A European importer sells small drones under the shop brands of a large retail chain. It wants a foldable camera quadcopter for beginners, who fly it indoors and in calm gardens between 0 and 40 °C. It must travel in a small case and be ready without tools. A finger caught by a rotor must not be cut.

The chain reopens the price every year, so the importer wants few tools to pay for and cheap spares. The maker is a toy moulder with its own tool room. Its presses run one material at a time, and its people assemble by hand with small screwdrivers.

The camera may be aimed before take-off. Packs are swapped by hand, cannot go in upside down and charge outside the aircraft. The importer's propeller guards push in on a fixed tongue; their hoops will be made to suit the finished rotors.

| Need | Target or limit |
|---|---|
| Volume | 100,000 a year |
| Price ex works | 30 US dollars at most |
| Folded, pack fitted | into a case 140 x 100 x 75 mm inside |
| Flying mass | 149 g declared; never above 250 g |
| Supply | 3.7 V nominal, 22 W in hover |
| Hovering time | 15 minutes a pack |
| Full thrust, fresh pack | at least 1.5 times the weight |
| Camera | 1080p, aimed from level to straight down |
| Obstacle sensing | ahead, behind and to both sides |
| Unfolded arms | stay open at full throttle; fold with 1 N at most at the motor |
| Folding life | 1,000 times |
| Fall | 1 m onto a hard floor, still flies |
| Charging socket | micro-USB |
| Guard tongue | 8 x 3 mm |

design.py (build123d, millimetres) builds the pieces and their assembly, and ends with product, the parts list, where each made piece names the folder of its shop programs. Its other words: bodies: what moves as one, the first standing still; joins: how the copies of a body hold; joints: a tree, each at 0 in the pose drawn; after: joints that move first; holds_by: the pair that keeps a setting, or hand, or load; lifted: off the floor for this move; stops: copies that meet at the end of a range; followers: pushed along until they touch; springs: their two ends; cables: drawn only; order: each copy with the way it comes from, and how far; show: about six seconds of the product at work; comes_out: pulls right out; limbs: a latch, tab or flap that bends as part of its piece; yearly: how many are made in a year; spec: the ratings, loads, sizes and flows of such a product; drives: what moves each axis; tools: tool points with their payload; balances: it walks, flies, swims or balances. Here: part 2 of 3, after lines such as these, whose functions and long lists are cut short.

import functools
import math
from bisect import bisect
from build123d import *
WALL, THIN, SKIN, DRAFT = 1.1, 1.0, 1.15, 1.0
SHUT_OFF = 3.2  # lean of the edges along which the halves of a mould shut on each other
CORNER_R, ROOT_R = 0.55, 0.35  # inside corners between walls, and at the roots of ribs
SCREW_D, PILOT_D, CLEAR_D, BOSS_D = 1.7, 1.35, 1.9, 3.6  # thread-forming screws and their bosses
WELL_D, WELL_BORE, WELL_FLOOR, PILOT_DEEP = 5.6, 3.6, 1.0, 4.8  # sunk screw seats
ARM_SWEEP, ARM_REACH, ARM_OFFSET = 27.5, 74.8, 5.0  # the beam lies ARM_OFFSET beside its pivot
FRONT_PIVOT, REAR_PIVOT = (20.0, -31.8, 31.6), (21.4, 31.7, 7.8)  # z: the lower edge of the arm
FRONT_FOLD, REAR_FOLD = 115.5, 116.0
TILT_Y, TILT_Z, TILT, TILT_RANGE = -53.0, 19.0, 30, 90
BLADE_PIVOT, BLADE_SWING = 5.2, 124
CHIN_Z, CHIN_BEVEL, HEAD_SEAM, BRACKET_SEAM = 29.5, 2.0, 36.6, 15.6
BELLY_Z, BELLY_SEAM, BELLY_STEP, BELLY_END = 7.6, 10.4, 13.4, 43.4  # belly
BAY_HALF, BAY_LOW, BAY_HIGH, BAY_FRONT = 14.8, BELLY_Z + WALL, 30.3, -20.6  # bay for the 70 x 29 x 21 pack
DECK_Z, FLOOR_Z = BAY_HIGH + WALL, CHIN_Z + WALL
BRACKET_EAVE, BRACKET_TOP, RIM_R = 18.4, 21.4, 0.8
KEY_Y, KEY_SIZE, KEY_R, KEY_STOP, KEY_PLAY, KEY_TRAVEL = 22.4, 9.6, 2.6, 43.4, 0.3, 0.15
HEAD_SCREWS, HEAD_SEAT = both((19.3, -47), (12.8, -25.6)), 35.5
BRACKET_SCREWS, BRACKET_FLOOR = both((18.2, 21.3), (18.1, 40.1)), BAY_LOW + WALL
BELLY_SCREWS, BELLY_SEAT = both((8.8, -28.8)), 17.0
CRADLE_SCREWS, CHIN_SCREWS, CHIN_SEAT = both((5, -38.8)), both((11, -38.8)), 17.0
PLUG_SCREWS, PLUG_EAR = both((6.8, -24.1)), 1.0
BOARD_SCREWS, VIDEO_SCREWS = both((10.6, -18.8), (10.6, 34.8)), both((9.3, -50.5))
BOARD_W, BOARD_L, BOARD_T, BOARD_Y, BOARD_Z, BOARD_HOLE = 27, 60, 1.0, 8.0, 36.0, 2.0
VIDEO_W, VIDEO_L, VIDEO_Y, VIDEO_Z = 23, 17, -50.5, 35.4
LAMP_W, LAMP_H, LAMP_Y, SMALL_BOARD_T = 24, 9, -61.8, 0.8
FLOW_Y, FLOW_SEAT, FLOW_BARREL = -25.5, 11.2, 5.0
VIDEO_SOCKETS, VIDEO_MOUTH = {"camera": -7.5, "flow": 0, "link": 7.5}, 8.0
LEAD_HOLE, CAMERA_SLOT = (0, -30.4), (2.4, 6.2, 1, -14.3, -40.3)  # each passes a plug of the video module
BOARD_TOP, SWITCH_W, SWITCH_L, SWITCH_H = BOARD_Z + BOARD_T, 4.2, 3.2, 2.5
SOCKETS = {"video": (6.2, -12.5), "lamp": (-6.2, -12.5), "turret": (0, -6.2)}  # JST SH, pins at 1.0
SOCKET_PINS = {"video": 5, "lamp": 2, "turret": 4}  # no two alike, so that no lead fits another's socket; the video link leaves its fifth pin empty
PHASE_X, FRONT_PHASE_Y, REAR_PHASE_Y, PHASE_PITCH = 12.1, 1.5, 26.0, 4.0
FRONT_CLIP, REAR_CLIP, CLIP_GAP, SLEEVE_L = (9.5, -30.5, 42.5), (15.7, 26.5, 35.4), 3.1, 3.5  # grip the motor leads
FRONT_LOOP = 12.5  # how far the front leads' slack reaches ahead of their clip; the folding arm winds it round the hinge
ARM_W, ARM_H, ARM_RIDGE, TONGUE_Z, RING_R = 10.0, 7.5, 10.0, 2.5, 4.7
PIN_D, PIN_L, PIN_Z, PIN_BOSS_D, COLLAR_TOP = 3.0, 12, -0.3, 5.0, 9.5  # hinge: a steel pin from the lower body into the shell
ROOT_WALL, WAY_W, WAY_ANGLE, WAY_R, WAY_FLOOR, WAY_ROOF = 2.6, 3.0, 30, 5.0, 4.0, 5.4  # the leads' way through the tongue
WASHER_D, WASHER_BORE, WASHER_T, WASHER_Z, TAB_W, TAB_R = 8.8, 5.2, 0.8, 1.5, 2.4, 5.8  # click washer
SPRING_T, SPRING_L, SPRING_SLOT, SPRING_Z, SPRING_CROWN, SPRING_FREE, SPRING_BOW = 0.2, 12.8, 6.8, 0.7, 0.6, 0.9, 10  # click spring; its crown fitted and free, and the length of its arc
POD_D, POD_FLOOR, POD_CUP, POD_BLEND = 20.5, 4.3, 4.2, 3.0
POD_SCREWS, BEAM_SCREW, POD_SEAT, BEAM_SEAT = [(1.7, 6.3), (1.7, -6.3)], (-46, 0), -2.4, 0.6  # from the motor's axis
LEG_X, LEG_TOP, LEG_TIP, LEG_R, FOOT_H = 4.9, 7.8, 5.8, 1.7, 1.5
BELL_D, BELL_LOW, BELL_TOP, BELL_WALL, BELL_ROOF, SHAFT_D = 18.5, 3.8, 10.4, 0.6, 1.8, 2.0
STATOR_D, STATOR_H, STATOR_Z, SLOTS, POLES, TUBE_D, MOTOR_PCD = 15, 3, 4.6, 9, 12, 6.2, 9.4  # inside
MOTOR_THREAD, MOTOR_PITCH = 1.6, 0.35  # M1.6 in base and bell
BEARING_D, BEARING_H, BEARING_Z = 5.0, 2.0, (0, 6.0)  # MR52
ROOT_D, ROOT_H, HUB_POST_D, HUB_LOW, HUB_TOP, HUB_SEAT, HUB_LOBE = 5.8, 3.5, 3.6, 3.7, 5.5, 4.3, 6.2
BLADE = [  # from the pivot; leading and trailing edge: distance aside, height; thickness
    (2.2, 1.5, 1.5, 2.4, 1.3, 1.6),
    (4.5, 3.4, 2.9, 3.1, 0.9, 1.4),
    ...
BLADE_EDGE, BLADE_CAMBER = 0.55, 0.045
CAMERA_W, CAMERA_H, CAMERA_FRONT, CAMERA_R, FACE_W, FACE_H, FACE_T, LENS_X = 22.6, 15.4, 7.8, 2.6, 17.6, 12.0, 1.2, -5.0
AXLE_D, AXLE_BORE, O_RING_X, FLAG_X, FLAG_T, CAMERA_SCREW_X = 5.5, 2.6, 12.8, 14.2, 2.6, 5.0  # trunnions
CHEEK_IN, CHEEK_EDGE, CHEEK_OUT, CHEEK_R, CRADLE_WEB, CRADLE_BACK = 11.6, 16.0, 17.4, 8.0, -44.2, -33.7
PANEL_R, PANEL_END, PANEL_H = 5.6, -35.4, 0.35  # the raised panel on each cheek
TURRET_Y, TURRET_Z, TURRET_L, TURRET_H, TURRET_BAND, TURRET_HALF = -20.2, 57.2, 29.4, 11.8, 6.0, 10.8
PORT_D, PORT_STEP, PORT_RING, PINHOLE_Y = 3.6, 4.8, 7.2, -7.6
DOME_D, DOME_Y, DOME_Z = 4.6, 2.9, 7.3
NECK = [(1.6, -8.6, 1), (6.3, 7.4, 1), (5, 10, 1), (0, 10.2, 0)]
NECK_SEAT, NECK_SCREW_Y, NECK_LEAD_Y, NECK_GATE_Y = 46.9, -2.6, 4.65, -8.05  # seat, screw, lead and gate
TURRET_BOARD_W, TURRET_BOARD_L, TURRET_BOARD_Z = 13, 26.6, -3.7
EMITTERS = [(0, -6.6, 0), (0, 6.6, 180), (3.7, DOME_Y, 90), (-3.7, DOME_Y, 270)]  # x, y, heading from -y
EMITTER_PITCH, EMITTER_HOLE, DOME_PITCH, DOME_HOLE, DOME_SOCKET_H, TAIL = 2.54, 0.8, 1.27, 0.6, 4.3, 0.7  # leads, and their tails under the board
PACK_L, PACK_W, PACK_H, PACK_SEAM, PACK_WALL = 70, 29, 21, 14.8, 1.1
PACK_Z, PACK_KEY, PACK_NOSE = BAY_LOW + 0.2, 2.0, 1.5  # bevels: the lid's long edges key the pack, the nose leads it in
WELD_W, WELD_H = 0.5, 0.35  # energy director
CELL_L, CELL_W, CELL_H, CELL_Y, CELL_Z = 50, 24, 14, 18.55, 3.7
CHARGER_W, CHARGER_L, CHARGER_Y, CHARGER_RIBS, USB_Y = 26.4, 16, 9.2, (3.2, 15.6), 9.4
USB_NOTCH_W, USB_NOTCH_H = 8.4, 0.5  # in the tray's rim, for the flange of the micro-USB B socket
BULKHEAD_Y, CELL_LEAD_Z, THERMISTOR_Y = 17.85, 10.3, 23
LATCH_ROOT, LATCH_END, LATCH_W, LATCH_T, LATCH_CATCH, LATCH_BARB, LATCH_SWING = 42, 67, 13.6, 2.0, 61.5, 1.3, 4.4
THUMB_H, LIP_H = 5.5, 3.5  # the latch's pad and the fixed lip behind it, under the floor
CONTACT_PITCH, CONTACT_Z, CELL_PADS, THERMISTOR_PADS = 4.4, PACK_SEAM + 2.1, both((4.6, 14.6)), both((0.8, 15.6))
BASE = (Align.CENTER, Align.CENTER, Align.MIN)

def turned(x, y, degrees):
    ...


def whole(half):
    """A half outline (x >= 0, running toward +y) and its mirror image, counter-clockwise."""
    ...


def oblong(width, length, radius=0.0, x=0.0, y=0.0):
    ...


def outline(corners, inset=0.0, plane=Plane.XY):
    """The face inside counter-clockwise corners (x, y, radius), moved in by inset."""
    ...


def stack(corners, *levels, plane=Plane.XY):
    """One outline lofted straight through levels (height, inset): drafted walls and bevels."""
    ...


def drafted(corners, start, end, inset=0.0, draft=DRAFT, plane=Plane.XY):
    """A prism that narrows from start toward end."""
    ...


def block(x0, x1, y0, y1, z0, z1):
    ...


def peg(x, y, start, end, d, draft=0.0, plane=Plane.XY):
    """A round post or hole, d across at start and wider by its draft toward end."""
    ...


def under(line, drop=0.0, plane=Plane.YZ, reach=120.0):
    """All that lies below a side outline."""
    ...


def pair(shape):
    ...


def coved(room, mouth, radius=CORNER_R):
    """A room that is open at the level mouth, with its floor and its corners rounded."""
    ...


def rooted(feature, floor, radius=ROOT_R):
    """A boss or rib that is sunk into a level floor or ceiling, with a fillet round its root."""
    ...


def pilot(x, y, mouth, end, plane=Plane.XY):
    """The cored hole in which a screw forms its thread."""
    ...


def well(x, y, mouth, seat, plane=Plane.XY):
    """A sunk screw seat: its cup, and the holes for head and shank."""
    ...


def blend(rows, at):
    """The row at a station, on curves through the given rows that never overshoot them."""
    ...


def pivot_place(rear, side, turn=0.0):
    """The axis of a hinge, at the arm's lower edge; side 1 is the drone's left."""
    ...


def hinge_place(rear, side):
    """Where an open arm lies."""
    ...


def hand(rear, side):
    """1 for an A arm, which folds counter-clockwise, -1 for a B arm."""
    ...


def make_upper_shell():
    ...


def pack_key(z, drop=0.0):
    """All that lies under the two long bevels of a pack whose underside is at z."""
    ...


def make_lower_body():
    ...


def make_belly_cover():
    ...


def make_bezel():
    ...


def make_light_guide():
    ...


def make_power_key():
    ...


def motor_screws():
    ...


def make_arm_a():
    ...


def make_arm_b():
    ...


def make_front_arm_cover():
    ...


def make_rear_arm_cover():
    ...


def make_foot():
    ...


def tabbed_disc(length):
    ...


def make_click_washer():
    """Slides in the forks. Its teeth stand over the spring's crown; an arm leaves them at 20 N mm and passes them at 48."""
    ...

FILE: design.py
def spring_bow(crown):
    """The lean of the click spring's straight ends, in radians, and the radius of the arc between them."""
    lean = math.atan(crown / (SPRING_L / 2 - SPRING_BOW / 4))
    return lean, SPRING_BOW / 2 / math.sin(lean)


def make_click_spring():
    """An evenly bowed washer, its ends free to slide, so that it can be pressed flat without a set. The slot spreads the bending."""
    lean, radius = spring_bow(SPRING_CROWN)
    end, rise = SPRING_L / 2 + 1, math.tan(lean)
    bow = [(-end, -rise), (0, rise * SPRING_L / 2, radius), (end, -rise)]
    with BuildPart() as spring:
        with BuildSketch():
            add(tabbed_disc(SPRING_L))
            SlotOverall(SPRING_SLOT, WASHER_BORE, mode=Mode.SUBTRACT)
        extrude(amount=2, both=True)
        add(under(bow, -SPRING_T, Plane.XZ), mode=Mode.INTERSECT)
        add(under(bow, 0, Plane.XZ), mode=Mode.SUBTRACT)
    return spring.part


def make_hinge_pin():  # ISO 2338
    with BuildPart() as pin:
        Cylinder(PIN_D / 2, PIN_L, align=BASE)
        chamfer(pin.edges().filter_by(GeomType.CIRCLE), 0.3)
    return pin.part


def make_lead_sleeve():
    """Silicone tube, drawn flat round a motor's three leads. Its clip is narrower, so it grips them."""
    with BuildPart() as sleeve:
        with BuildSketch():
            SlotOverall(CLIP_GAP + 0.3, 1.7, rotation=90)
            SlotOverall(2.36, 0.76, rotation=90, mode=Mode.SUBTRACT)
        extrude(amount=SLEEVE_L / 2, both=True)
    return sleeve.part


# ======================================================================== motor (bought) and propeller
def make_motor_base():
    with BuildPart() as base:
        Cylinder(BELL_D / 2 - 0.5, 1.4, align=BASE)
        with Locations(*motor_screws()):
            Cylinder(1.6, 3.2, align=BASE)
            Cylinder(MOTOR_THREAD / 2, 3.2, align=BASE, mode=Mode.SUBTRACT)
        Cylinder(TUBE_D / 2, BEARING_Z[1] + BEARING_H, align=BASE)
        with BuildSketch():
            with PolarLocations(6.1, 3, 60):
                SlotOverall(5.6, 3.2, rotation=90)
            Circle(BEARING_D / 2 - 0.4)
        extrude(amount=10, mode=Mode.SUBTRACT)
        add([peg(0, 0, z, z + BEARING_H, BEARING_D) for z in BEARING_Z], mode=Mode.SUBTRACT)
    return base.part


@functools.cache
def make_motor_stator():
    with BuildPart() as stator:
        with BuildSketch(Plane.XY.offset(STATOR_Z)):
            Circle(STATOR_D / 2)
            Circle(STATOR_D / 2 - 0.6, mode=Mode.SUBTRACT)
            with PolarLocations(STATOR_D / 2, SLOTS, 180 / SLOTS):
                Rectangle(2, 1.2, mode=Mode.SUBTRACT)
            with PolarLocations(5.4, SLOTS):
                Rectangle(3.6, 1.2)
            Circle(TUBE_D / 2 + 0.8)
            Circle(TUBE_D / 2, mode=Mode.SUBTRACT)
        extrude(amount=STATOR_H)
    return stator.part


def make_motor_winding():
    with BuildPart() as winding:
        for k in range(SLOTS):
            with BuildSketch(Plane.YZ.rotated((0, 0, 360 * k / SLOTS)).offset(4.1)):
                with Locations((0, STATOR_Z + STATOR_H / 2)):
                    RectangleRounded(2.7, STATOR_H + 1.5, 1)
                    Rectangle(1.2, STATOR_H, mode=Mode.SUBTRACT)
            extrude(amount=2.5)
        with BuildSketch(Plane.XY.offset(STATOR_Z - 1.1)):  # the wire that runs from coil to coil
            Circle(6.4)
            Circle(5.7, mode=Mode.SUBTRACT)
        extrude(amount=0.6)
    return winding.part


def make_motor_bearing():
    with BuildPart() as bearing:
        Cylinder(BEARING_D / 2, BEARING_H, align=BASE)
        Cylinder(SHAFT_D / 2, BEARING_H, align=BASE, mode=Mode.SUBTRACT)
        for z in (0, BEARING_H - 0.15):
            with BuildSketch(Plane.XY.offset(z)):
                Circle(2.1)
                Circle(1.4, mode=Mode.SUBTRACT)
            extrude(amount=0.15, mode=Mode.SUBTRACT)
    return bearing.part


def make_motor_bell():
    """The bell with its shaft, and the clip that keeps the shaft in its bearings."""
    with BuildPart() as bell:
        with Locations((0, 0, BELL_LOW)):
            Cylinder(BELL_D / 2, BELL_TOP - BELL_LOW, align=BASE)
        fillet(bell.edges().sort_by(Axis.Z)[-1], 0.6)
        add(peg(0, 0, BELL_LOW, BELL_TOP - BELL_ROOF, BELL_D - 2 * BELL_WALL), mode=Mode.SUBTRACT)
        with BuildSketch(Plane.XY.offset(BELL_TOP)):
            with PolarLocations(5.1, 4, 45):
                SlotOverall(4.6, 1.1)
            with Locations((BLADE_PIVOT, 0), (-BLADE_PIVOT, 0)):
                Circle(MOTOR_THREAD / 2)
        extrude(amount=-BELL_ROOF, mode=Mode.SUBTRACT)
        add([peg(0, 0, -0.9, BELL_TOP + HUB_TOP, SHAFT_D - 0.02), peg(0, 0, BEARING_Z[1] + BEARING_H + 0.05, BELL_TOP + HUB_LOW - 0.3, 2.8), peg(0, 0, -0.45, -0.05, 2.8)])
        chamfer(bell.edges().sort_by(Axis.Z)[-1], 0.3)
    return bell.part


def make_motor_magnets():
    with BuildPart() as magnets:
        with BuildSketch(Plane.XY.offset(STATOR_Z - 0.4)):
            Circle(BELL_D / 2 - BELL_WALL)
            Circle(STATOR_D / 2 + 0.25, mode=Mode.SUBTRACT)
            with PolarLocations(STATOR_D / 2 + 0.4, POLES):
                Rectangle(1, 0.7, mode=Mode.SUBTRACT)
        extrude(amount=STATOR_H + 0.8)
    return magnets.part


def make_hub():
    pivots = [(BLADE_PIVOT, 0), (-BLADE_PIVOT, 0)]
    with BuildPart() as hub:
        with BuildSketch(Plane.XY.offset(HUB_LOW)) as link:
            with Locations(*pivots):
                Circle(HUB_LOBE / 2)
            Rectangle(2 * BLADE_PIVOT, HUB_LOBE - 1.4)
            fillet(link.vertices().filter_by_position(Axis.X, -BLADE_PIVOT, BLADE_PIVOT), 5)
        extrude(amount=HUB_TOP - HUB_LOW)
        fillet(hub.edges().group_by(Axis.Z)[-1], 0.35)
        with BuildSketch(Plane.XY.offset(HUB_TOP)):  # the top is sunk inside a rim
            add(link.sketch_local)
            offset(amount=-0.75)
        extrude(amount=-0.25, mode=Mode.SUBTRACT)
        add([peg(x, y, 0, HUB_LOW, HUB_POST_D - 0.08, DRAFT) for x, y in pivots])
        chamfer(hub.edges().group_by(Axis.Z)[0], 0.3)
        with Locations(Plane.XY.offset(HUB_TOP)):
            with Locations(*pivots):
                CounterBoreHole(0.9, 1.8, HUB_TOP - HUB_SEAT)
            CounterBoreHole(SHAFT_D / 2 + 0.05, 1.4, 0.5)
    return hub.part


def blade_section(at):
    """A cambered section with a blunt land at each edge."""
    x, lead, trail, z_lead, z_trail, thick = blend(BLADE, at)
    nose, tail = Vector(x, -lead, z_lead), Vector(x, trail, z_trail)
    arch = 2 * BLADE_CAMBER * (lead + trail)
    line = lambda edge, bulge: [nose + (0, 0, edge), nose * 0.6 + tail * 0.4 + (0, 0, arch + bulge), tail + (0, 0, edge)]
    top, low = line(BLADE_EDGE / 2, thick - BLADE_EDGE / 2), line(-BLADE_EDGE / 2, BLADE_EDGE / 2 - thick)
    return Face(Wire([Edge.make_bezier(*top), Edge.make_line(top[-1], low[-1]), Edge.make_bezier(*low[::-1]), Edge.make_line(low[0], top[0])]))


BLADE_STATIONS = [2.2, 3.3, 4.5, 6.2, 8, 10, 13, 17, 21.5, 26, 31, 36, 41.5, 47, 51, 54, 55, 56]


@functools.cache
def make_blade_a():
    """Turns clockwise, seen from above."""
    with BuildPart() as blade:
        loft([blade_section(x) for x in BLADE_STATIONS])
        add(peg(0, 0, 0.1, 0.1 + ROOT_H, ROOT_D))
        add(peg(0, 0, 0, 5, HUB_POST_D + 0.2), mode=Mode.SUBTRACT)
    return blade.part


def make_blade_b():
    with BuildPart() as blade:
        add(make_blade_a())
        mirror(about=Plane.XZ, mode=Mode.REPLACE)
    return blade.part


# ======================================================================== camera
def cradle_half(up):
    """The upper (1) or lower (-1) half of the U that carries the camera between its two cheeks."""
    nose, low = TILT_Y - CHEEK_R, TILT_Z - CHEEK_R
    profile = [(nose, low, CHEEK_R - 0.1), (CRADLE_BACK + 8, low, 0), (CRADLE_BACK + 8, CHIN_Z, 0), (CRADLE_WEB - 2, CHIN_Z, 8), (nose, TILT_Z + 6.3, CHEEK_R - 0.3)]
    plan = whole([(CHEEK_IN, CRADLE_WEB, CORNER_R), (CHEEK_IN, nose - 4, 0), (CHEEK_OUT - 0.1, nose - 4, 0), (CHEEK_OUT - 0.1, CRADLE_BACK, 1.4)])
    side = lambda wall: stack(profile, (-CHEEK_OUT, wall + 1.4 + 0.4 * wall), (0.4 * wall - CHEEK_EDGE, wall), (CHEEK_EDGE - 0.4 * wall, wall), (CHEEK_OUT, wall + 1.4 + 0.4 * wall), plane=Plane.YZ)
    far = TILT_Z + up * 12
    with BuildPart() as half:
        add(side(0) & drafted(plan, TILT_Z, far, draft=0.6))
        panel = [(TILT_Y - PANEL_R, TILT_Z - PANEL_R, PANEL_R - 0.1), (PANEL_END, TILT_Z - PANEL_R, 2), (PANEL_END, TILT_Z + PANEL_R + 0.6, 2), (TILT_Y - PANEL_R, TILT_Z + PANEL_R, PANEL_R - 0.1)]
        raised = stack(panel, (CHEEK_OUT - 0.4, -0.3), (CHEEK_OUT + PANEL_H, PANEL_H), plane=Plane.YZ)
        add(pair(raised & drafted(oblong(2 * (CHEEK_OUT - 0.1 + PANEL_H), 200), TILT_Z, far, draft=0.6)))
        with BuildPart(mode=Mode.SUBTRACT) as room:
            add(side(SKIN) & drafted([*plan[:3], (*plan[3][:2], 0), (*plan[4][:2], 0), *plan[5:]], TILT_Z, far, SKIN, 0.6))
            fillet(room.edges().filter_by(lambda edge: abs(edge.center().Z - TILT_Z) > 0.01 and (abs(edge.center().X) < CHEEK_IN + 2 or edge.center().Y > CRADLE_BACK - 2)), CORNER_R)
        with BuildPart():  # the long bearing for the friction ring, and the stop for the flag
            add(drafted(oblong(1.8, 8, 0, FLAG_X - 1.2, TILT_Y), TILT_Z, far, 0, -0.6))
            if up > 0:
                add(drafted(oblong(2.8, 1.8, 0, FLAG_X + 1.1, TILT_Y + 0.9), TILT_Z + AXLE_D / 2 + 0.4, far, 0, -0.6))
            else:
                add(drafted(oblong(2.8, 4.4, 0, FLAG_X + 1.1, TILT_Y - AXLE_D / 2 - 2.2), TILT_Z - FLAG_T, far, 0, -0.6))
            add(side(THIN / 2), mode=Mode.INTERSECT)
        add([peg(TILT_Y, TILT_Z, x, x + 3.6, AXLE_D + 0.2, plane=Plane.YZ) for x in (-FLAG_X, FLAG_X - 3.6)], mode=Mode.SUBTRACT)
    return half.part


def make_cradle():
    with BuildPart() as cradle:
        add(cradle_half(1))
        add([rooted(peg(x, y, CHIN_SEAT + WELL_FLOOR, CHIN_Z - 0.5, BOSS_D, DRAFT), CHIN_Z - SKIN) for x, y in CHIN_SCREWS])  # their ends are the cover's pilots
        add([pilot(x, y, CHIN_SEAT, CHIN_SEAT + 8) for x, y in CHIN_SCREWS], mode=Mode.SUBTRACT)
        add([*(peg(x, y, CHIN_Z - 2, CHIN_Z, CLEAR_D) for x, y in CRADLE_SCREWS), drafted(oblong(*CAMERA_SLOT), CHIN_Z, CHIN_Z - 2)], mode=Mode.SUBTRACT)
    return cradle.part


def make_cradle_cover():
    with BuildPart() as cover:
        add(cradle_half(-1))
        wells = [well(x, y, TILT_Z - CHEEK_R, CHIN_SEAT) for x, y in CHIN_SCREWS]
        add([rooted(cup, TILT_Z - CHEEK_R + SKIN) for cup, _ in wells])
        add([peg(x, y, TILT_Z, CHIN_SEAT + WELL_FLOOR, WELL_D - 0.04, DRAFT) - peg(x, y, CHIN_SEAT + WELL_FLOOR, TILT_Z, BOSS_D + 0.08, 4) for x, y in CHIN_SCREWS])  # seats for the cradle's bosses
        add([hole for _, holes in wells for hole in holes], mode=Mode.SUBTRACT)
    return cover.part


def camera_axle(side):
    """Half of both trunnions, in front of (-1) or behind (1) the tilt axis, with the groove for an O-ring 4 x 1."""
    with BuildPart() as axle:
        add([peg(0, 0, -CHEEK_IN - 1.3, 0.6 - CAMERA_W / 2, AXLE_D, plane=Plane.YZ), peg(0, 0, CAMERA_W / 2 - 0.6, FLAG_X + 1.1, AXLE_D, plane=Plane.YZ)])
        add(peg(0, 0, O_RING_X - 0.65, O_RING_X + 0.65, 8, plane=Plane.YZ) - peg(0, 0, 0, 20, 4.05, plane=Plane.YZ), mode=Mode.SUBTRACT)
        split(bisect_by=Plane.XZ, keep=Keep.TOP if side < 0 else Keep.BOTTOM)
    return axle.part


CAMERA_PLAN = oblong(CAMERA_W, CAMERA_H, CAMERA_R)


def make_camera_front():
    with BuildPart() as front:
        add(stack(CAMERA_PLAN, (0, 0), (CAMERA_FRONT - 1.1, 0.25), (CAMERA_FRONT - 0.3, 0.65), (CAMERA_FRONT, 1.1), plane=Plane.XZ))
        add([camera_axle(-1), block(FLAG_X, FLAG_X + 1.1, -FLAG_T, 0, 0, 5.2)])  # the flag meets the stops in the cheek
        add(stack(CAMERA_PLAN, (0, THIN), (CAMERA_FRONT - FACE_T - THIN, THIN + 0.25), plane=Plane.XZ), mode=Mode.SUBTRACT)
        add(stack(oblong(FACE_W + 0.2, FACE_H + 0.2, 0.9), (CAMERA_FRONT - FACE_T, 0), (CAMERA_FRONT + 1, 0), plane=Plane.XZ), mode=Mode.SUBTRACT)
        add(peg(CAMERA_SCREW_X, 0, -WELL_FLOOR, CAMERA_FRONT - 1.5, BOSS_D, DRAFT, Plane.XZ))
        add([drafted(oblong(5, THIN, 0, LENS_X, z), 3.2, CAMERA_FRONT - 1.5, 0, -0.6, Plane.XZ) for z in (-4.6, 4.6)])  # clock the module
        add([pilot(CAMERA_SCREW_X, 0, -WELL_FLOOR, PILOT_DEEP, Plane.XZ), peg(LENS_X, 0, 5, 9, 4.6, plane=Plane.XZ)], mode=Mode.SUBTRACT)
        add(peg(0, 0, -15, -9, AXLE_BORE, plane=Plane.YZ), mode=Mode.SUBTRACT)
    return front.part

def make_camera_back():
    drum = lambda wall: peg(0, 0, -15, 15, CAMERA_H + 0.1 - 2 * wall, plane=Plane.YZ) & drafted(CAMERA_PLAN, 0, -9, wall, 1.5, Plane.XZ)
    with BuildPart() as back:
        add([drum(0), camera_axle(1)])
        add(drum(THIN), mode=Mode.SUBTRACT)
        with BuildPart():  # a lip in each corner locates the front
            add([stack(CAMERA_PLAN, (1, THIN + 0.2), (0.6, THIN + 0.07), (-0.5, THIN + 0.05), plane=Plane.XZ), stack(CAMERA_PLAN, (0, THIN / 2), (-6, THIN / 2 + 0.2), plane=Plane.XZ) & drum(THIN / 2)])
            add(drafted(CAMERA_PLAN, 1, -9, 2 * THIN + 0.1, DRAFT, Plane.XZ), mode=Mode.SUBTRACT)
            add([drafted(oblong(*size), 1, -9, plane=Plane.XZ) for size in ((CAMERA_W - 7, 30), (40, CAMERA_H - 7))], mode=Mode.SUBTRACT)
        cup, holes = well(CAMERA_SCREW_X, 0, -CAMERA_H / 2 - 0.5, -2 * WELL_FLOOR, Plane.XZ)
        posts = [peg(LENS_X, z, 1.75, -8, 1.4, DRAFT, Plane.XZ) for z in (-2.8, 2.8)]  # hold the module down
        add([part & peg(0, 0, -15, 15, CAMERA_H - THIN, plane=Plane.YZ) for part in (cup, *posts)])
        add([*holes, peg(0, 0, -15, -9, AXLE_BORE, plane=Plane.YZ)], mode=Mode.SUBTRACT)
    return back.part


def make_camera_face():
    with BuildPart() as face:
        with BuildSketch():
            RectangleRounded(FACE_W, FACE_H, 0.8)
            with Locations((LENS_X, 0)):
                Circle(2.3, mode=Mode.SUBTRACT)
        extrude(amount=FACE_T)
    return face.part


def make_camera_module():
    with BuildPart() as module:
        with BuildSketch(Plane.XY.offset(1.8)):
            Rectangle(8, 8)
        extrude(amount=3)
        add([peg(0, 0, 4.8, CAMERA_FRONT - FACE_T - THIN, 6), peg(0, 0, 4.8, CAMERA_FRONT - 0.2, 4.4)])
        add(peg(0, 0, CAMERA_FRONT - 0.8, CAMERA_FRONT, 1.6, 40), mode=Mode.SUBTRACT)
    return module.part


def make_friction_ring():
    with BuildPart() as ring:
        Torus(2.5, 0.5)
    return ring.part


# ======================================================================== turret
TURRET_SIDE = oblong(TURRET_L, TURRET_H, 2.0)


def neck_hollows():  # way for the turret's lead and its plug, and a pocket that keeps the neck's wall even
    seat = NECK_SEAT - TURRET_Z
    return [drafted(whole([(2.6, -0.4, 0.8), (5, 8.6, 0.8)]), seat, 1.4 - TURRET_H / 2), drafted(whole([(0.8, -7.3, 0.5), (1.6, -4.5, 0.5)]), seat, -TURRET_H / 2)]


def make_turret_band():
    """The middle of the turret with its neck, the front and rear ports and the seat of the dome."""
    edge, top, seat = TURRET_BAND - 0.05, TURRET_H / 2, NECK_SEAT - TURRET_Z
    with BuildPart() as band:
        add(stack(TURRET_SIDE, (-edge, 0.4), (0.3 - edge, 0.1), (0, 0), (edge - 0.3, 0.1), (edge, 0.4), plane=Plane.YZ))
        add(stack(whole(NECK), (seat, 0), (0.5 - top, 0)))
        extrude(outline(whole([(3, -5.4, 2.9), (3, 11, 1.4)]), 0, Plane.XY.offset(top - 0.4)), amount=1.1)
        chamfer(band.edges().group_by(Axis.Z)[-1], 0.35)
        for way in (1, -1):
            add(peg(0, 0, way * (TURRET_L / 2 - 0.4), way * (TURRET_L / 2 + 1), PORT_RING + 0.4, -18, Plane.XZ))
        add(stack(TURRET_SIDE, (-edge, WALL), (0, WALL + 0.1), (edge, WALL), plane=Plane.YZ), mode=Mode.SUBTRACT)
        for y in (1 - TURRET_L / 2, TURRET_L / 2 - 1):  # rails for the board
            add([block(-2.9, 2.9, y - 1.1, y + 1.1, z, z + 0.9) & block(-9, 9, 0.5 - TURRET_L / 2, TURRET_L / 2 - 0.5, -9, 9) for z in (TURRET_BOARD_Z - 0.9, TURRET_BOARD_Z + SMALL_BOARD_T + 0.15)])
        add([peg(0, 0, way * (TURRET_L / 2 - 1.4), way * (TURRET_L / 2 + 2), PORT_D, 1, Plane.XZ) for way in (1, -1)], mode=Mode.SUBTRACT)
        add([peg(0, 0, way * (TURRET_L / 2 + 0.7), way * (TURRET_L / 2 + 2), PORT_STEP, 15, Plane.XZ) for way in (1, -1)], mode=Mode.SUBTRACT)
        add([peg(0, DOME_Y, top - 2, top + 2, DOME_D + 0.1), peg(0, PINHOLE_Y, top - 0.25, top + 1, 0.5, 20)], mode=Mode.SUBTRACT)
        add(neck_hollows(), mode=Mode.SUBTRACT)
        add(pilot(0, NECK_SCREW_Y, seat, seat + PILOT_DEEP - 0.2), mode=Mode.SUBTRACT)
    return band.part


@functools.cache
def make_turret_cap_left():
    start = TURRET_BAND - 0.05
    face = lambda x, length, height, r: outline(oblong(length, height, r), 0, Plane.YZ.offset(x))
    with BuildPart() as cap:
        loft([face(start, TURRET_L - 0.9, TURRET_H - 0.9, 1.6), face(start + 0.35, TURRET_L - 0.3, TURRET_H - 0.3, 1.9),
              face(TURRET_HALF - 0.6, TURRET_L - 2.4, TURRET_H - 3.2, 1.6), face(TURRET_HALF, TURRET_L - 3.8, TURRET_H - 4.6, 1.1)], ruled=True)
        with BuildSketch(Plane.YZ.offset(TURRET_HALF - 0.2)):  # raised pad and port
            with Locations((DOME_Y - 1, 0)):
                RectangleRounded(11.4, 5.6, 2.2)
        extrude(amount=0.9, taper=15)
        add(peg(DOME_Y, 0, TURRET_HALF - 0.2, TURRET_HALF + 1.1, 5.9, -15, Plane.YZ))
        add(stack(TURRET_SIDE, (start - 1.2, WALL + 0.12), (start + 0.2, WALL + 0.08), plane=Plane.YZ) - block(0, 20, -20, 20, -9, TURRET_BOARD_Z + 1.5))  # lip
        with BuildPart(mode=Mode.SUBTRACT):
            loft([face(start - 1.3, TURRET_L - 4.7, TURRET_H - 4.7, 0.6), face(TURRET_HALF - SKIN, TURRET_L - 5.2, TURRET_H - 5.6, 0.6)], ruled=True)
            add(drafted(oblong(TURRET_BOARD_L + 0.3, 1.6, 0, 0, TURRET_BOARD_Z + 0.6), start - 1.3, TURRET_BOARD_W / 2 + 0.1, plane=Plane.YZ))
        add(peg(DOME_Y, 0, start, TURRET_HALF + 2, PORT_D, plane=Plane.YZ), mode=Mode.SUBTRACT)
        for way in (1, -1):  # the slit in each end
            with BuildSketch(Plane.XY.offset(-0.5)):
                Polygon(*((x, way * y) for x, y in ((start + 1.2, TURRET_L / 2 - 1), (TURRET_HALF, TURRET_L / 2 - 1.1), (TURRET_HALF, TURRET_L / 2 + 1), (start + 1.2, TURRET_L / 2 + 1))[::way]), align=None)
            extrude(amount=1, mode=Mode.SUBTRACT)
    return cap.part


def make_turret_cap_right():
    with BuildPart() as cap:
        add(make_turret_cap_left())
        mirror(about=Plane.YZ, mode=Mode.REPLACE)
    return cap.part


DOME_LEADS = [(k * DOME_PITCH, DOME_Y) for k in (-1, 0, 1)]


def emitter_leads(x, y, turn):
    return [(x + a, y + b) for a, b in (turned(side * EMITTER_PITCH / 2, 0, turn) for side in (-1, 1))]


def make_dome_receiver():
    """Its chip lies in the dome, above the turret's roof, and sees all round; z from the board."""
    centre = DOME_Z - TURRET_BOARD_Z - SMALL_BOARD_T
    with BuildPart() as receiver:
        add(peg(0, DOME_Y, DOME_SOCKET_H, centre + DOME_D / 2, DOME_D))
        fillet(receiver.edges().sort_by(Axis.Z)[-1], DOME_D / 2 - 0.05)
        add([peg(x, y, DOME_SOCKET_H - 3, DOME_SOCKET_H, 0.42) for x, y in DOME_LEADS])
    return receiver.part


def make_dome_socket():
    with BuildPart() as socket:
        with Locations((0, DOME_Y)):
            Box(3 * DOME_PITCH + 0.4, 2.1, DOME_SOCKET_H, align=BASE)
        add([peg(x, y, DOME_SOCKET_H - 3.4, DOME_SOCKET_H, 0.4) for x, y in DOME_LEADS], mode=Mode.SUBTRACT)
        add([peg(x, y, 0, -SMALL_BOARD_T - TAIL, 0.45) for x, y in DOME_LEADS])
    return socket.part


def make_light_shield():
    """Stands round the foot of the receiver, up to the roof, and screens it from the emitters beside it."""
    with BuildPart() as shield:
        Cylinder(3.3, 7.5, align=BASE)
        Cylinder(3, 7.5, align=BASE, mode=Mode.SUBTRACT)
    return shield.part


def make_emitter():
    """A 3 mm infrared LED that looks toward -y. Its right-angle holder stands on the board at z = 0 and sets its height and aim."""
    high = -TURRET_BOARD_Z - SMALL_BOARD_T
    with BuildPart() as led:
        add([block(-2.3, 2.3, -2.6, 0.35, 0, high + 2.3), peg(0, high, 2.2, 4.9, 3, plane=Plane.XZ)])
        with Locations((0, -4.9, high)):
            Sphere(1.49)
        add([block(x - 0.25, x + 0.25, -0.25, 0.25, -SMALL_BOARD_T - TAIL, 0) for x, _ in emitter_leads(0, 0, 0)])
    return led.part


# ======================================================================== boards and modules
def board(width, length, thickness, holes=()):
    with BuildPart() as plate:
        with BuildSketch():
            RectangleRounded(width, length, 1)
            if holes:
                with Locations(*holes):
                    Circle(BOARD_HOLE / 2, mode=Mode.SUBTRACT)
        extrude(amount=thickness)
    return plate.part


def make_main_board():
    return board(BOARD_W, BOARD_L, BOARD_T, [(x, y - BOARD_Y) for x, y in BOARD_SCREWS])


def make_lamp_board():
    return board(LAMP_W, LAMP_H, SMALL_BOARD_T)


def make_turret_board():
    with BuildPart() as plate:
        add(board(TURRET_BOARD_W, TURRET_BOARD_L, SMALL_BOARD_T))
        with Locations(*(spot for emitter in EMITTERS for spot in emitter_leads(*emitter))):
            Hole(EMITTER_HOLE / 2)
        with Locations(*DOME_LEADS):
            Hole(DOME_HOLE / 2)
    return plate.part


def make_charge_board():
    return board(CHARGER_W, CHARGER_L, SMALL_BOARD_T)


def make_video_module():
    with BuildPart() as module:
        add(board(VIDEO_W, VIDEO_L, BOARD_T, [(x, y - VIDEO_Y) for x, y in VIDEO_SCREWS]))
        with Locations((0, -1.5, BOARD_T)):
            Box(13, 12, 2, align=BASE)  # shield can
        for x in VIDEO_SOCKETS.values():
            add(block(x - 2.7, x + 2.7, VIDEO_MOUTH - 2.9, VIDEO_MOUTH, BOARD_T, BOARD_T + 1.8))
            add(block(x - 2.3, x + 2.3, VIDEO_MOUTH - 2.4, VIDEO_MOUTH, BOARD_T + 0.3, BOARD_T + 1.5), mode=Mode.SUBTRACT)
    return module.part


def make_video_plug():
    """From the middle of its socket's mouth."""
    with BuildPart() as plug:
        add([block(-2.3, 2.3, -2.4, 0, -0.62, 0.62), block(-2.6, 2.6, 0, 1.2, -0.8, 0.8)])
    return plug.part


def make_flow_sensor():
    with BuildPart() as sensor:
        Box(9, 9, 2.4, align=BASE)
        add(peg(0, 0, 0, BELLY_Z + 0.4 - FLOW_SEAT, FLOW_BARREL))
        add(peg(0, 0, BELLY_Z + 1 - FLOW_SEAT, -5, 1.5, 35), mode=Mode.SUBTRACT)
    return sensor.part


def make_switch():
    with BuildPart() as switch:
        Box(SWITCH_W, SWITCH_L, 1.6, align=BASE)
        add(peg(0, 0, 0.6, 1.6, 2.3), mode=Mode.SUBTRACT)
    return switch.part


def make_switch_button():
    with BuildPart() as button:
        add(peg(0, 0, 0.6 + KEY_TRAVEL, SWITCH_H, 2.2))
    return button.part


def make_socket(pins):  # JST SH, top entry
    with BuildPart() as socket:
        Box(pins + 2, 2.9, 4.25, align=BASE)
        with Locations((0, 0, 1.25)):
            Box(pins + 1.1, 2.0, 3, align=BASE, mode=Mode.SUBTRACT)
    return socket.part


def make_plug(pins):  # JST SH
    with BuildPart() as plug:
        with Locations((0, 0, 1.25)):
            Box(pins + 1.1, 2.04, 3, align=BASE)
        with Locations((0, 0, 4.25)):
            Box(pins + 2, 2.6, 1, align=BASE)
    return plug.part


def make_battery_plug():
    """Two blades in a body with ears; z from the underside of the nose floor, y from the front of the bay."""
    blade_z = PACK_Z + CONTACT_Z - CHIN_Z
    with BuildPart() as plug:
        add(block(-4.6, 4.6, -5.7, -0.3, blade_z - 2, 0))
        with BuildSketch():
            with Locations((0, PLUG_SCREWS[0][1] - BAY_FRONT)):
                SlotOverall(17.6, 4)
            with Locations(*((x, y - BAY_FRONT) for x, y in PLUG_SCREWS)):
                Circle(CLEAR_D / 2, mode=Mode.SUBTRACT)
        extrude(amount=-PLUG_EAR)
        add([block(x - 1, x + 1, -0.5, 4.5, blade_z - 0.25, blade_z + 0.25) for x in (-CONTACT_PITCH / 2, CONTACT_PITCH / 2)])
    return plug.part


# ======================================================================== battery
PACK_PLAN, PACK_BOX = oblong(PACK_W, PACK_L, 1.6, 0, PACK_L / 2), oblong(PACK_W, PACK_L, 0, 0, PACK_L / 2)
BULKHEAD = oblong(PACK_W, THIN, 0, 0, BULKHEAD_Y)


def pack_nose(wall):
    """All that lies under the bevel at the front of the tray's floor."""
    reach = PACK_NOSE + wall * math.sqrt(2)
    return under([(-5, reach + 5), (reach + 5, -5)])


def tray_notch():
    """The flared mouth of the micro-USB socket hangs over the board's edge, lower than the seam."""
    return drafted(oblong(3.6, USB_NOTCH_W, 0, PACK_W / 2, USB_Y), PACK_SEAM - USB_NOTCH_H, PACK_SEAM + 1, 0, -SHUT_OFF)


def make_battery_tray():
    """A bulkhead parts the board's room from the cell's. It takes the push of the contacts, and the cell in a crash."""
    board_seat = PACK_SEAM - SMALL_BOARD_T
    with BuildPart() as tray:
        add(drafted(PACK_PLAN, PACK_SEAM, 0, draft=0.6) - pack_nose(0))
        room = drafted(PACK_BOX, PACK_SEAM, PACK_WALL, PACK_WALL, 0.6) - pack_nose(PACK_WALL)
        add(coved(room - drafted(BULKHEAD, PACK_SEAM, 0, 0, -0.55), PACK_SEAM), mode=Mode.SUBTRACT)
        add([drafted(oblong(THIN, 5.6, 0, x, BULKHEAD_Y - 2.8), CELL_LEAD_Z, 0.5, 0, -0.55) & under([(BULKHEAD_Y - 8, 0), (BULKHEAD_Y + 1, CELL_LEAD_Z + 1)]) for x in (-8.6, 0, 8.6)])  # the bulkhead's gussets
        fillet(tray.edges(Select.NEW), ROOT_R)
        with BuildPart():  # the cell's bed; its last cross rib stiffens the latch's root
            add(pair(block(8, 9.2, BULKHEAD_Y, PACK_L - 0.8, 0.5, CELL_Z)))
            add([block(0.8 - PACK_W / 2, PACK_W / 2 - 0.8, y - 1.1, y, 0.5, CELL_Z) for y in (30.55, LATCH_ROOT)])
            with BuildSketch(Plane.YZ):  # the latch tapers from its root, and lets go at about 5 N
                Polygon((LATCH_ROOT, 0.5), (LATCH_END, 0.5), (LATCH_END, PACK_WALL), (LATCH_ROOT, LATCH_T), align=None)
            extrude(amount=8, both=True)
        fillet(tray.edges().filter_by(lambda edge: edge.center().Y > BULKHEAD_Y and edge.center().Z < CELL_Z - 0.1).filter_by(lambda edge: edge.is_interior), ROOT_R)
        with BuildPart():
            for y in CHARGER_RIBS:  # ribs that carry the charge board
                add(pair(drafted(oblong(1.2, 1.2, 0, PACK_W / 2 - 1.3, y), board_seat, 0.9, 0, -0.55)))
            for y in (30, 52):  # ribs that flank the cell
                add(pair(rooted(drafted(oblong(1.4, THIN, 0, CELL_W / 2 + 0.9, y), PACK_SEAM - 2, 0.5, 0, -0.55), PACK_WALL)))
        add([drafted(oblong(1.7, 4, 0, x, BULKHEAD_Y), CELL_LEAD_Z - 1, PACK_SEAM, 0, -DRAFT) for x, _ in CELL_PADS], mode=Mode.SUBTRACT)  # notches for the cell's leads
        add(tray_notch(), mode=Mode.SUBTRACT)
        with BuildSketch() as slot:  # the latch: a tongue cut free in the floor
            with Locations((0, (LATCH_ROOT + LATCH_END + 1.4) / 2)):
                Rectangle(LATCH_W + 2, LATCH_END + 0.6 - LATCH_ROOT)
            with Locations((0, (LATCH_ROOT + LATCH_END) / 2)):
                Rectangle(LATCH_W, LATCH_END - LATCH_ROOT, mode=Mode.SUBTRACT)
            fillet(slot.vertices().group_by(Axis.Y)[0], 0.45)
        extrude(amount=CELL_Z, mode=Mode.SUBTRACT)
        with BuildSketch(Plane.YZ):  # its barb
            Polygon((LATCH_CATCH - 3.4, 0), (LATCH_CATCH - 0.4, -LATCH_BARB), (LATCH_CATCH, -LATCH_BARB), (LATCH_CATCH, 0), align=None)
        extrude(amount=LATCH_W / 2 - 1, both=True)
        for y, width, length, depth in ((LATCH_END - 1.2, LATCH_W - 1, 2.3, THUMB_H), (PACK_L - 1.05, PACK_W - 9, 1.6, LIP_H)):  # a thumb presses the pad level with the lip, and draws the pack out by both
            add(stack(oblong(width, length, 0.5, 0, y), (0.1, 0), (0.3 - depth, 0.1), (-depth, 0.35)))
    return tray.part


def lid_notches():
    """For the contacts, and for a micro-USB plug."""
    return [drafted(oblong(9.2, 3.6), PACK_SEAM + 4, PACK_SEAM - 1, 0, -SHUT_OFF), drafted(oblong(3.6, 8.1, 0, PACK_W / 2, USB_Y), PACK_SEAM + 2.9, PACK_SEAM - 1, 0, -SHUT_OFF)]


def make_battery_lid():
    with BuildPart() as lid:
        add(stack(PACK_PLAN, (PACK_SEAM, 0), (PACK_H - 0.6, 0.08), (PACK_H, 0.6)) & pack_key(0))
        room = drafted(PACK_BOX, PACK_SEAM, PACK_H - PACK_WALL, PACK_WALL) & pack_key(0, PACK_WALL * math.sqrt(2))
        add(coved(room - drafted(BULKHEAD, PACK_SEAM, PACK_H, 0, -0.6), PACK_SEAM), mode=Mode.SUBTRACT)
        add(stack(oblong(PACK_W - 2 * PACK_WALL, 4, 0, 0, BULKHEAD_Y), (PACK_SEAM, 0), (PACK_SEAM + 0.05, 0)), mode=Mode.SUBTRACT)  # the top of the bulkhead stays clear of the tray's,
        add(drafted(oblong(2.4, 4, 0, 0, BULKHEAD_Y), PACK_SEAM, PACK_H - 2), mode=Mode.SUBTRACT)  # and is notched for the thermistor's leads
        with BuildPart():
            for y in CHARGER_RIBS:  # ribs that hold the charge board down
                add(pair(drafted(oblong(1.4, 1.2, 0, PACK_W / 2 - 1.3, y), PACK_SEAM + 0.05, PACK_H - 0.7, 0, -0.6)))
            for y in (BULKHEAD_Y + 3.9, PACK_L - 4.5):  # tongues that locate it in the tray
                add(pair(drafted(oblong(1.1, 6, 0, PACK_W / 2 - PACK_WALL - 0.64, y), PACK_SEAM - 1.2, PACK_H - 0.7, 0, -0.6) + block(PACK_W / 2 - 1.3, PACK_W / 2 - 0.7, y - 3, y + 3, PACK_SEAM, PACK_H - 0.7)))
            add(pack_key(0, PACK_WALL / 2), mode=Mode.INTERSECT)
        ridge = lambda way: stack(PACK_PLAN, (PACK_SEAM - WELD_H, PACK_WALL / 2 + way * 0.04), (PACK_SEAM, PACK_WALL / 2 + way * WELD_W / 2))
        add(ridge(-1) - ridge(1))  # energy director: it melts into the tray's rim
        add(lid_notches(), mode=Mode.SUBTRACT)
        with BuildSketch(Plane.XY.offset(PACK_H)):  # vents over the charger
            with Locations((0, CHARGER_Y + 1)), GridLocations(3.2, 1, 6, 1):
                SlotOverall(10, 1.4, rotation=90)
        extrude(amount=-PACK_WALL, mode=Mode.SUBTRACT)
    return lid.part


def make_cell():
    with BuildPart() as cell:
        with BuildSketch(Plane.XZ):
            RectangleRounded(CELL_W, CELL_H, 2, align=(Align.CENTER, Align.MIN))
        extrude(amount=-CELL_L)
    return cell.part


def make_cell_pad():
    with BuildPart() as pad:
        Box(18, 36, 3, align=BASE)
    return pad.part


def make_thermistor():
    with BuildPart() as bead:
        Box(1.8, 3, 1, align=BASE)
    return bead.part


def make_battery_socket():
    with BuildPart() as socket:
        add(block(-4.5, 4.5, 0.2, 6.2, 0, 3.9))
        add([block(x - 1.1, x + 1.1, 0, 5, CONTACT_Z - PACK_SEAM - 0.3, CONTACT_Z - PACK_SEAM + 0.3) for x in (-CONTACT_PITCH / 2, CONTACT_PITCH / 2)], mode=Mode.SUBTRACT)
    return socket.part


# ======================================================================== screws (bought)
def make_screw(d, length, head_d, head_h, pointed):
    with BuildPart() as screw:
        with BuildSketch(Plane.XZ):
            tip = (0.15, d * 0.8) if pointed else (d / 2 - 0.2, 0.2)
            Polygon((0, -length), (tip[0], -length), (d / 2, tip[1] - length), (d / 2, 0), (head_d / 2, 0), (head_d / 2, head_h * 0.5), (head_d * 0.32, head_h), (0, head_h), align=None)
        revolve(axis=Axis.Z)
        with BuildSketch(Plane.XY.offset(head_h)):  # cross recess
            Rectangle(d * 1.05, d * 0.24)
            Rectangle(d * 0.24, d * 1.05)
        extrude(amount=-head_h * 0.6, mode=Mode.SUBTRACT)
    return screw.part


# ======================================================================== where everything stands
class Corner:
    """One arm with its motor and propeller. Number is that of its copies; spin is where its hub points, from +x, and lag how far each loose blade stands from that line."""

    def __init__(self, number, name, rear, side, spin, lag):
        self.number, self.name, self.rear, self.side = number, name, rear, side
        self.hand = hand(rear, side)
        self.letter = "A" if self.hand > 0 else "B"
        self.fold = self.hand * (REAR_FOLD if rear else FRONT_FOLD)
        self.hinge, self.detent = hinge_place(rear, side), pivot_place(rear, side, 90)
        self.pod = self.hinge * Pos(ARM_REACH, -self.hand * ARM_OFFSET, 0)
        self.motor = self.pod * Pos(0, 0, POD_FLOOR)
        self.rotor = Location(self.motor.position, (0, 0, spin))
        self.hub = self.rotor * Pos(0, 0, BELL_TOP)
        self.pivots = [self.hub * Rot(0, 0, turn) * Pos(BLADE_PIVOT, 0, 0) * Rot(0, 0, loose) for turn, loose in zip((0, 180), lag)]
        x, y, z = REAR_CLIP if rear else FRONT_CLIP
        self.clip = Pos(side * x, y, z) * (Location() if rear else Rot(90, 0, 0) * Rot(0, 0, 90))
        self.spin, self.lag, self.heading = spin, lag, self.hinge.orientation.Z
        self.arm = f"Arm {self.letter}-{1 + rear}"
        self.cover = f"{'Rear' if rear else 'Front'} arm cover-{1 + (side < 0)}"
        self.blades = [f"Blade {self.letter}-{2 * rear + k}" for k in (1, 2)]

    def own(self, piece, count=1):
        return [f"{piece}-{count * (self.number - 1) + k + 1}" for k in range(count)]


CORNERS = [
    Corner(1, "front left", False, 1, 57, (-2, 0)),
    Corner(2, "front right", False, -1, 125, (0, 5)),
    Corner(3, "rear left", True, 1, 124, (1, 3)),
    Corner(4, "rear right", True, -1, 48, (4, 4)),
]
FLIP = Rot(180, 0, 0)
CAMERA = Pos(0, TILT_Y, TILT_Z) * Rot(TILT, 0, 0)
TURRET = Pos(0, TURRET_Y, TURRET_Z)
TURRET_BOARD_TOP = TURRET * Pos(0, 0, TURRET_BOARD_Z + SMALL_BOARD_T)
PACK = Pos(0, BAY_FRONT, PACK_Z)
LAMP = Pos(0, LAMP_Y, FLOOR_Z + LAMP_H / 2) * Rot(90, 0, 0)
SCREW_PLACES = {  # thread-forming screws 1.7 x 5, by what they hold
    **{c.name: [*(c.pod * Pos(x, y, POD_SEAT) * FLIP for x, y in POD_SCREWS), c.pod * Pos(*BEAM_SCREW, BEAM_SEAT) * FLIP] for c in CORNERS},
    "shell": [Pos(x, y, HEAD_SEAT) * FLIP for x, y in HEAD_SCREWS],
    "belly": [Pos(x, y, BELLY_SEAT) * FLIP for x, y in BELLY_SCREWS],
    "cradle": [Pos(x, y, CHIN_Z - SKIN) * FLIP for x, y in CRADLE_SCREWS],
    "cradle cover": [Pos(x, y, CHIN_SEAT) * FLIP for x, y in CHIN_SCREWS],
    "plug": [Pos(x, y, CHIN_Z - PLUG_EAR) * FLIP for x, y in PLUG_SCREWS],
    "board": [Pos(x, y, BOARD_TOP) for x, y in BOARD_SCREWS],
    "video": [Pos(x, y, VIDEO_Z + BOARD_T) for x, y in VIDEO_SCREWS],
    "turret": [Pos(0, TURRET_Y + NECK_SCREW_Y, NECK_SEAT - WELL_FLOOR) * FLIP],
    "camera": [CAMERA * Pos(CAMERA_SCREW_X, 2 * WELL_FLOOR, 0) * Rot(-90, 0, 0)],
}

if __name__ == "__main__":
    arms, blades = {1: make_arm_a(), -1: make_arm_b()}, {1: make_blade_a(), -1: make_blade_b()}
    front_cover, rear_cover, foot, washer, hub = make_front_arm_cover(), make_rear_arm_cover(), make_foot(), make_click_washer(), make_hub()
    spring, pin, video_plug = make_click_spring(), make_hinge_pin(), make_video_plug()
    base, stator, winding, bearing = make_motor_base(), make_motor_stator(), make_motor_winding(), make_motor_bearing()
    sleeve, bell, magnets, emitter = make_lead_sleeve(), make_motor_bell(), make_motor_magnets(), make_emitter()
    screw, long_screw = make_screw(SCREW_D, 5, 3.2, 1.4, True), make_screw(SCREW_D, 7, 3.2, 1.4, True)
    motor_screw, blade_screw = make_screw(MOTOR_THREAD, 4, 3.2, 1.3, False), make_screw(MOTOR_THREAD, 6, 3.2, 1.3, False)
    assembly = Compound(children=[
        make_lower_body(),  # Lower body-1
        make_upper_shell(),  # Upper shell-1
        make_belly_cover(),  # Belly cover-1
        make_bezel(),  # Bezel-1
        make_light_guide(),  # Light guide-1
        make_power_key(),  # Power key-1
        *[c.hinge * arms[1] for c in CORNERS if c.hand > 0],  # Arm A
        *[c.hinge * arms[-1] for c in CORNERS if c.hand < 0],  # Arm B
        *[c.pod * front_cover for c in CORNERS[:2]],  # Front arm cover
        *[c.pod * rear_cover for c in CORNERS[2:]],  # Rear arm cover
        *[c.pod * Pos(LEG_X, 0, -FRONT_PIVOT[2]) * foot for c in CORNERS[:2]],  # Foot
        *[c.detent * Pos(0, 0, PIN_Z) * pin for c in CORNERS],  # Hinge pin
        *[c.detent * Pos(0, 0, SPRING_Z) * spring for c in CORNERS],  # Click spring
        *[c.detent * Pos(0, 0, WASHER_Z) * washer for c in CORNERS],  # Click washer
        *[c.clip * sleeve for c in CORNERS],  # Lead sleeve
        *[c.motor * base for c in CORNERS],  # Motor base
        *[c.motor * stator for c in CORNERS],  # Motor stator
        *[c.motor * winding for c in CORNERS],  # Motor winding
        *[c.motor * Pos(0, 0, z) * bearing for c in CORNERS for z in BEARING_Z],  # Motor bearing
        *[c.rotor * bell for c in CORNERS],  # Motor bell
        *[c.rotor * magnets for c in CORNERS],  # Motor magnets
        *[c.motor * Pos(x, y, -WALL) * FLIP * motor_screw for c in CORNERS for x, y in motor_screws()],  # Motor screw
        *[c.hub * hub for c in CORNERS],  # Hub
        *[place * blades[1] for c in CORNERS if c.hand > 0 for place in c.pivots],  # Blade A
        *[place * blades[-1] for c in CORNERS if c.hand < 0 for place in c.pivots],  # Blade B
        *[place * Pos(0, 0, HUB_SEAT) * blade_screw for c in CORNERS for place in c.pivots],  # Blade screw
        make_cradle(),  # Cradle-1
        make_cradle_cover(),  # Cradle cover-1
        CAMERA * make_camera_front(),  # Camera front-1
        CAMERA * make_camera_back(),  # Camera back-1
        CAMERA * Pos(0, FACE_T - CAMERA_FRONT, 0) * Rot(90, 0, 0) * make_camera_face(),  # Camera face-1
        CAMERA * Pos(LENS_X, 0, 0) * Rot(90, 0, 0) * make_camera_module(),  # Camera module-1
        CAMERA * Pos(O_RING_X, 0, 0) * Rot(0, 90, 0) * make_friction_ring(),  # Friction ring-1
        TURRET * make_turret_band(),  # Turret band-1
        TURRET * make_turret_cap_left(),  # Turret cap left-1
        TURRET * make_turret_cap_right(),  # Turret cap right-1
        TURRET_BOARD_TOP * make_dome_receiver(),  # Dome receiver-1
        TURRET_BOARD_TOP * make_dome_socket(),  # Dome socket-1
        TURRET * Pos(0, 0, TURRET_BOARD_Z) * make_turret_board(),  # Turret board-1
        *[TURRET_BOARD_TOP * Pos(x, y, 0) * Rot(0, 0, turn) * emitter for x, y, turn in EMITTERS],  # Infrared emitter
        TURRET_BOARD_TOP * Pos(0, DOME_Y, 0) * make_light_shield(),  # Light shield-1
        Pos(0, BOARD_Y, BOARD_Z) * make_main_board(),  # Main board-1
        Pos(0, KEY_Y, BOARD_TOP) * make_switch(),  # Power switch-1
        Pos(0, KEY_Y, BOARD_TOP) * make_switch_button(),  # Switch button-1
        Pos(*SOCKETS["turret"], BOARD_TOP) * make_socket(SOCKET_PINS["turret"]),  # Socket-1
        Pos(*SOCKETS["turret"], BOARD_TOP) * make_plug(SOCKET_PINS["turret"]),  # Plug-1
        Pos(*SOCKETS["video"], BOARD_TOP) * make_socket(SOCKET_PINS["video"]),  # Link socket-1
        Pos(*SOCKETS["video"], BOARD_TOP) * make_plug(SOCKET_PINS["video"]),  # Link plug-1
        Pos(*SOCKETS["lamp"], BOARD_TOP) * make_socket(SOCKET_PINS["lamp"]),  # Lamp socket-1

        Pos(*SOCKETS["lamp"], BOARD_TOP) * make_plug(SOCKET_PINS["lamp"]),  # Lamp plug-1
        LAMP * make_lamp_board(),  # Lamp board-1
        Pos(0, VIDEO_Y, VIDEO_Z) * make_video_module(),  # Video module-1
        *[Pos(x, VIDEO_Y + VIDEO_MOUTH, VIDEO_Z + BOARD_T + 0.9) * video_plug for x in VIDEO_SOCKETS.values()],  # Video plug
        Pos(0, FLOW_Y, FLOW_SEAT) * make_flow_sensor(),  # Flow sensor-1
        Pos(0, BAY_FRONT, CHIN_Z) * make_battery_plug(),  # Battery plug-1
        PACK * make_battery_tray(),  # Battery tray-1
        PACK * make_battery_lid(),  # Battery lid-1
        PACK * Pos(0, CELL_Y, CELL_Z) * make_cell(),  # Cell-1
        PACK * Pos(0, CELL_Y + CELL_L - 22, CELL_Z + CELL_H) * make_cell_pad(),  # Cell pad-1
        PACK * Pos(0, THERMISTOR_Y, CELL_Z + CELL_H) * make_thermistor(),  # Thermistor-1
        PACK * Pos(0, CHARGER_Y, PACK_SEAM - SMALL_BOARD_T) * make_charge_board(),  # Charge board-1
        PACK * Pos(0, 0, PACK_SEAM) * make_battery_socket(),  # Battery socket-1
        *[place * screw for places in SCREW_PLACES.values() for place in places],  # Screw
        *[Pos(x, y, BELLY_Z) * FLIP * long_screw for x, y in BRACKET_SCREWS],  # Bracket screw
    ])


# ======================================================================== the product
def at(place, x=0.0, y=0.0, z=0.0):
    return [round(v, 3) for v in (place * Pos(x, y, z)).position]


def way(place, x, y, z):
    return [round(b - a, 4) for a, b in zip(place.position, (place * Pos(x, y, z)).position)]


def screws(group):
    first = sum(len(SCREW_PLACES[name]) for name in list(SCREW_PLACES)[:list(SCREW_PLACES).index(group)])
    return [f"Screw-{first + k + 1}" for k in range(len(SCREW_PLACES[group]))]


def numbered(piece, count):
    return [f"{piece}-{k + 1}" for k in range(count)]


def made(folder, material, finish, **more):
    return {"folder": folder, "material": material, "finish": finish, **more}


def put(copies, side=None, travel=20, **more):
    return {"put": [copies] if isinstance(copies, str) else copies, **({"from": side, "travel": travel} if side else {}), **more}


def motor_part(material, finish, grams, **more):
    return {"bought": "brushless outrunner motor 1503, 3200 rpm/V, 3.7 V 3.5 A", "material": material, "finish": finish, "grams": grams, **more}


def tapped(x, y, low, high):
    return {"male": False, "d": MOTOR_THREAD, "pitch": MOTOR_PITCH, "from": [x, y, low], "to": [x, y, high]}


def stowed(c):
    """Rotor and blades turned to lie along the arm before it is folded."""
    hub_turn, first, second = REAR_STOW if c.rear else FRONT_STOW
    turn = (c.heading + c.hand * hub_turn - c.spin + 180) % 360 - 180
    return {f"{c.name} rotor": round(turn, 1), f"{c.name} blade 1": c.hand * first - c.lag[0], f"{c.name} blade 2": c.hand * second - c.lag[1]}


def phase_lead(c, k):
    """One of a motor's three leads: under the pod, along the channel, up out of the tongue, in a slack turn round the hinge to its clip, and on to its pad."""
    arm, flip, apart = f"{c.name} arm", c.hand, (k - 1) * 0.78
    beam = lambda x, y, z, *toward: [arm, at(c.hinge, x, flip * y, z), way(c.hinge, toward[0], flip * toward[1], toward[2])]
    x, y, z = at(c.hinge, 0, 0, ARM_H)
    s, mid = c.side, -ARM_OFFSET
    points = [
        beam(ARM_REACH - 6.1, mid + apart, POD_FLOOR + 3.4, 0, 0, -1),
        beam(ARM_REACH - 6.1, mid + apart, POD_FLOOR - 0.2, 0, 0, -1),
        beam(ARM_REACH - 8.5, mid + apart, 1.7, -1, 0, 0),
        beam(ARM_REACH - 13, mid + apart, 1.7, -1, 0, 0),
        beam(ARM_REACH + BEAM_SCREW[0] + 4, mid + 2.8, 4.6 + apart, -1, 0, 0),
        beam(ARM_REACH + BEAM_SCREW[0] - 3, mid + 2.8, 4.6 + apart, -1, 0, 0),
        beam(12, mid + apart, WAY_ROOF - 0.7, -1, 0, 0),
        beam(*turned(WAY_R + 0.4, apart, -WAY_ANGLE), WAY_ROOF - 0.7, *turned(-1, 0, -WAY_ANGLE), 0),
        beam(*turned(WAY_R - 1.6, apart, -WAY_ANGLE), ARM_H - 0.7, 0, 0, 1),
    ]
    clip_x, clip_y, high = REAR_CLIP if c.rear else FRONT_CLIP
    if c.rear:
        pad, across, level = REAR_PHASE_Y + (k - 1) * PHASE_PITCH, clip_y + apart, z + 1.5 - apart
        points += [["frame", [x + s * 3.4, y - 0.6, level], AHEAD], ["frame", [x - s * 1.2, across, level], [-s, -0.2, 0.1]], ["frame", [s * (clip_x + 0.65), across, BRACKET_TOP], UP],
                   ["frame", [s * (clip_x + 0.55), across, DECK_Z - 0.5], UP], ["frame", [s * clip_x, across, high - SLEEVE_L / 2], UP], ["frame", [s * clip_x, across, high + SLEEVE_L / 2 + 0.3], UP],
                   ["frame", [s * (clip_x + PHASE_X) / 2, (across + pad) / 2, BOARD_TOP + 2.6], [s * (PHASE_X - clip_x), pad - across, 0]], ["frame", [s * PHASE_X, pad, BOARD_TOP], DOWN]]
    else:
        pad, across = FRONT_PHASE_Y + (k - 1) * PHASE_PITCH, s * (clip_x - apart)
        points += [beam(*turned(4.4, 0, -80), ARM_H + 1.9 + apart, *turned(0.5, -1, -80), 0), ["frame", [s * (clip_x + 4.3), clip_y - FRONT_LOOP - apart, high - 0.3 + apart], [-s, 0, 0]],
                   ["frame", [across, clip_y - SLEEVE_L, high], BEHIND], ["frame", [across, clip_y + SLEEVE_L, high], BEHIND], ["frame", [across + s * 0.6, -19, high + 0.6], [s * 0.2, 1, 0]],
                   ["frame", [s * PHASE_X, pad - 3.5, BOARD_TOP + 3.5 + 0.8 * k], BEHIND], ["frame", [s * PHASE_X, pad, BOARD_TOP], DOWN]]
    return {"d": 0.7, "finish": ("red", "black", "white")[k] + " plastic", "through": points}


def lead(d, colour, *points, body="frame"):
    return {"d": d, "finish": colour + " plastic", "through": [[body, list(p[:3]), list(p[3:])] if len(p) == 6 else p for p in points]}


def cores(count, *points):
    """32 AWG cores side by side along x, at the plug's pitch of 1."""
    return [lead(0.5, colour, *((x + k - (count - 1) / 2, *rest) for x, *rest in points)) for k, colour in enumerate(("red", "black", "yellow", "white")[:count])]


UP, DOWN, AHEAD, BEHIND, LEFT, RIGHT = [0, 0, 1], [0, 0, -1], [0, -1, 0], [0, 1, 0], [1, 0, 0], [-1, 0, 0]
GREY, ARM_GREY, BLACK = "#6b6f71 paint", "#5d636c plastic", "#222222 plastic"
FRONT_STOW, REAR_STOW = (90, 86, -96), (120, 69, -115)  # hub from the arm, and each blade from the hub
PLUG_TOP, VIDEO_TOP, TURRET_LEAD = BOARD_TOP + 5.25, VIDEO_Z + BOARD_T, TURRET_Y + NECK_LEAD_Y
VIDEO_LEAD, CAMERA_LEAD = (VIDEO_Y + VIDEO_MOUTH + 1.2, VIDEO_TOP + 0.9), CAMERA_SLOT[3:]
PACK_BOARD, CELL_TOP = PACK_Z + PACK_SEAM, PACK_Z + CELL_Z + CELL_H
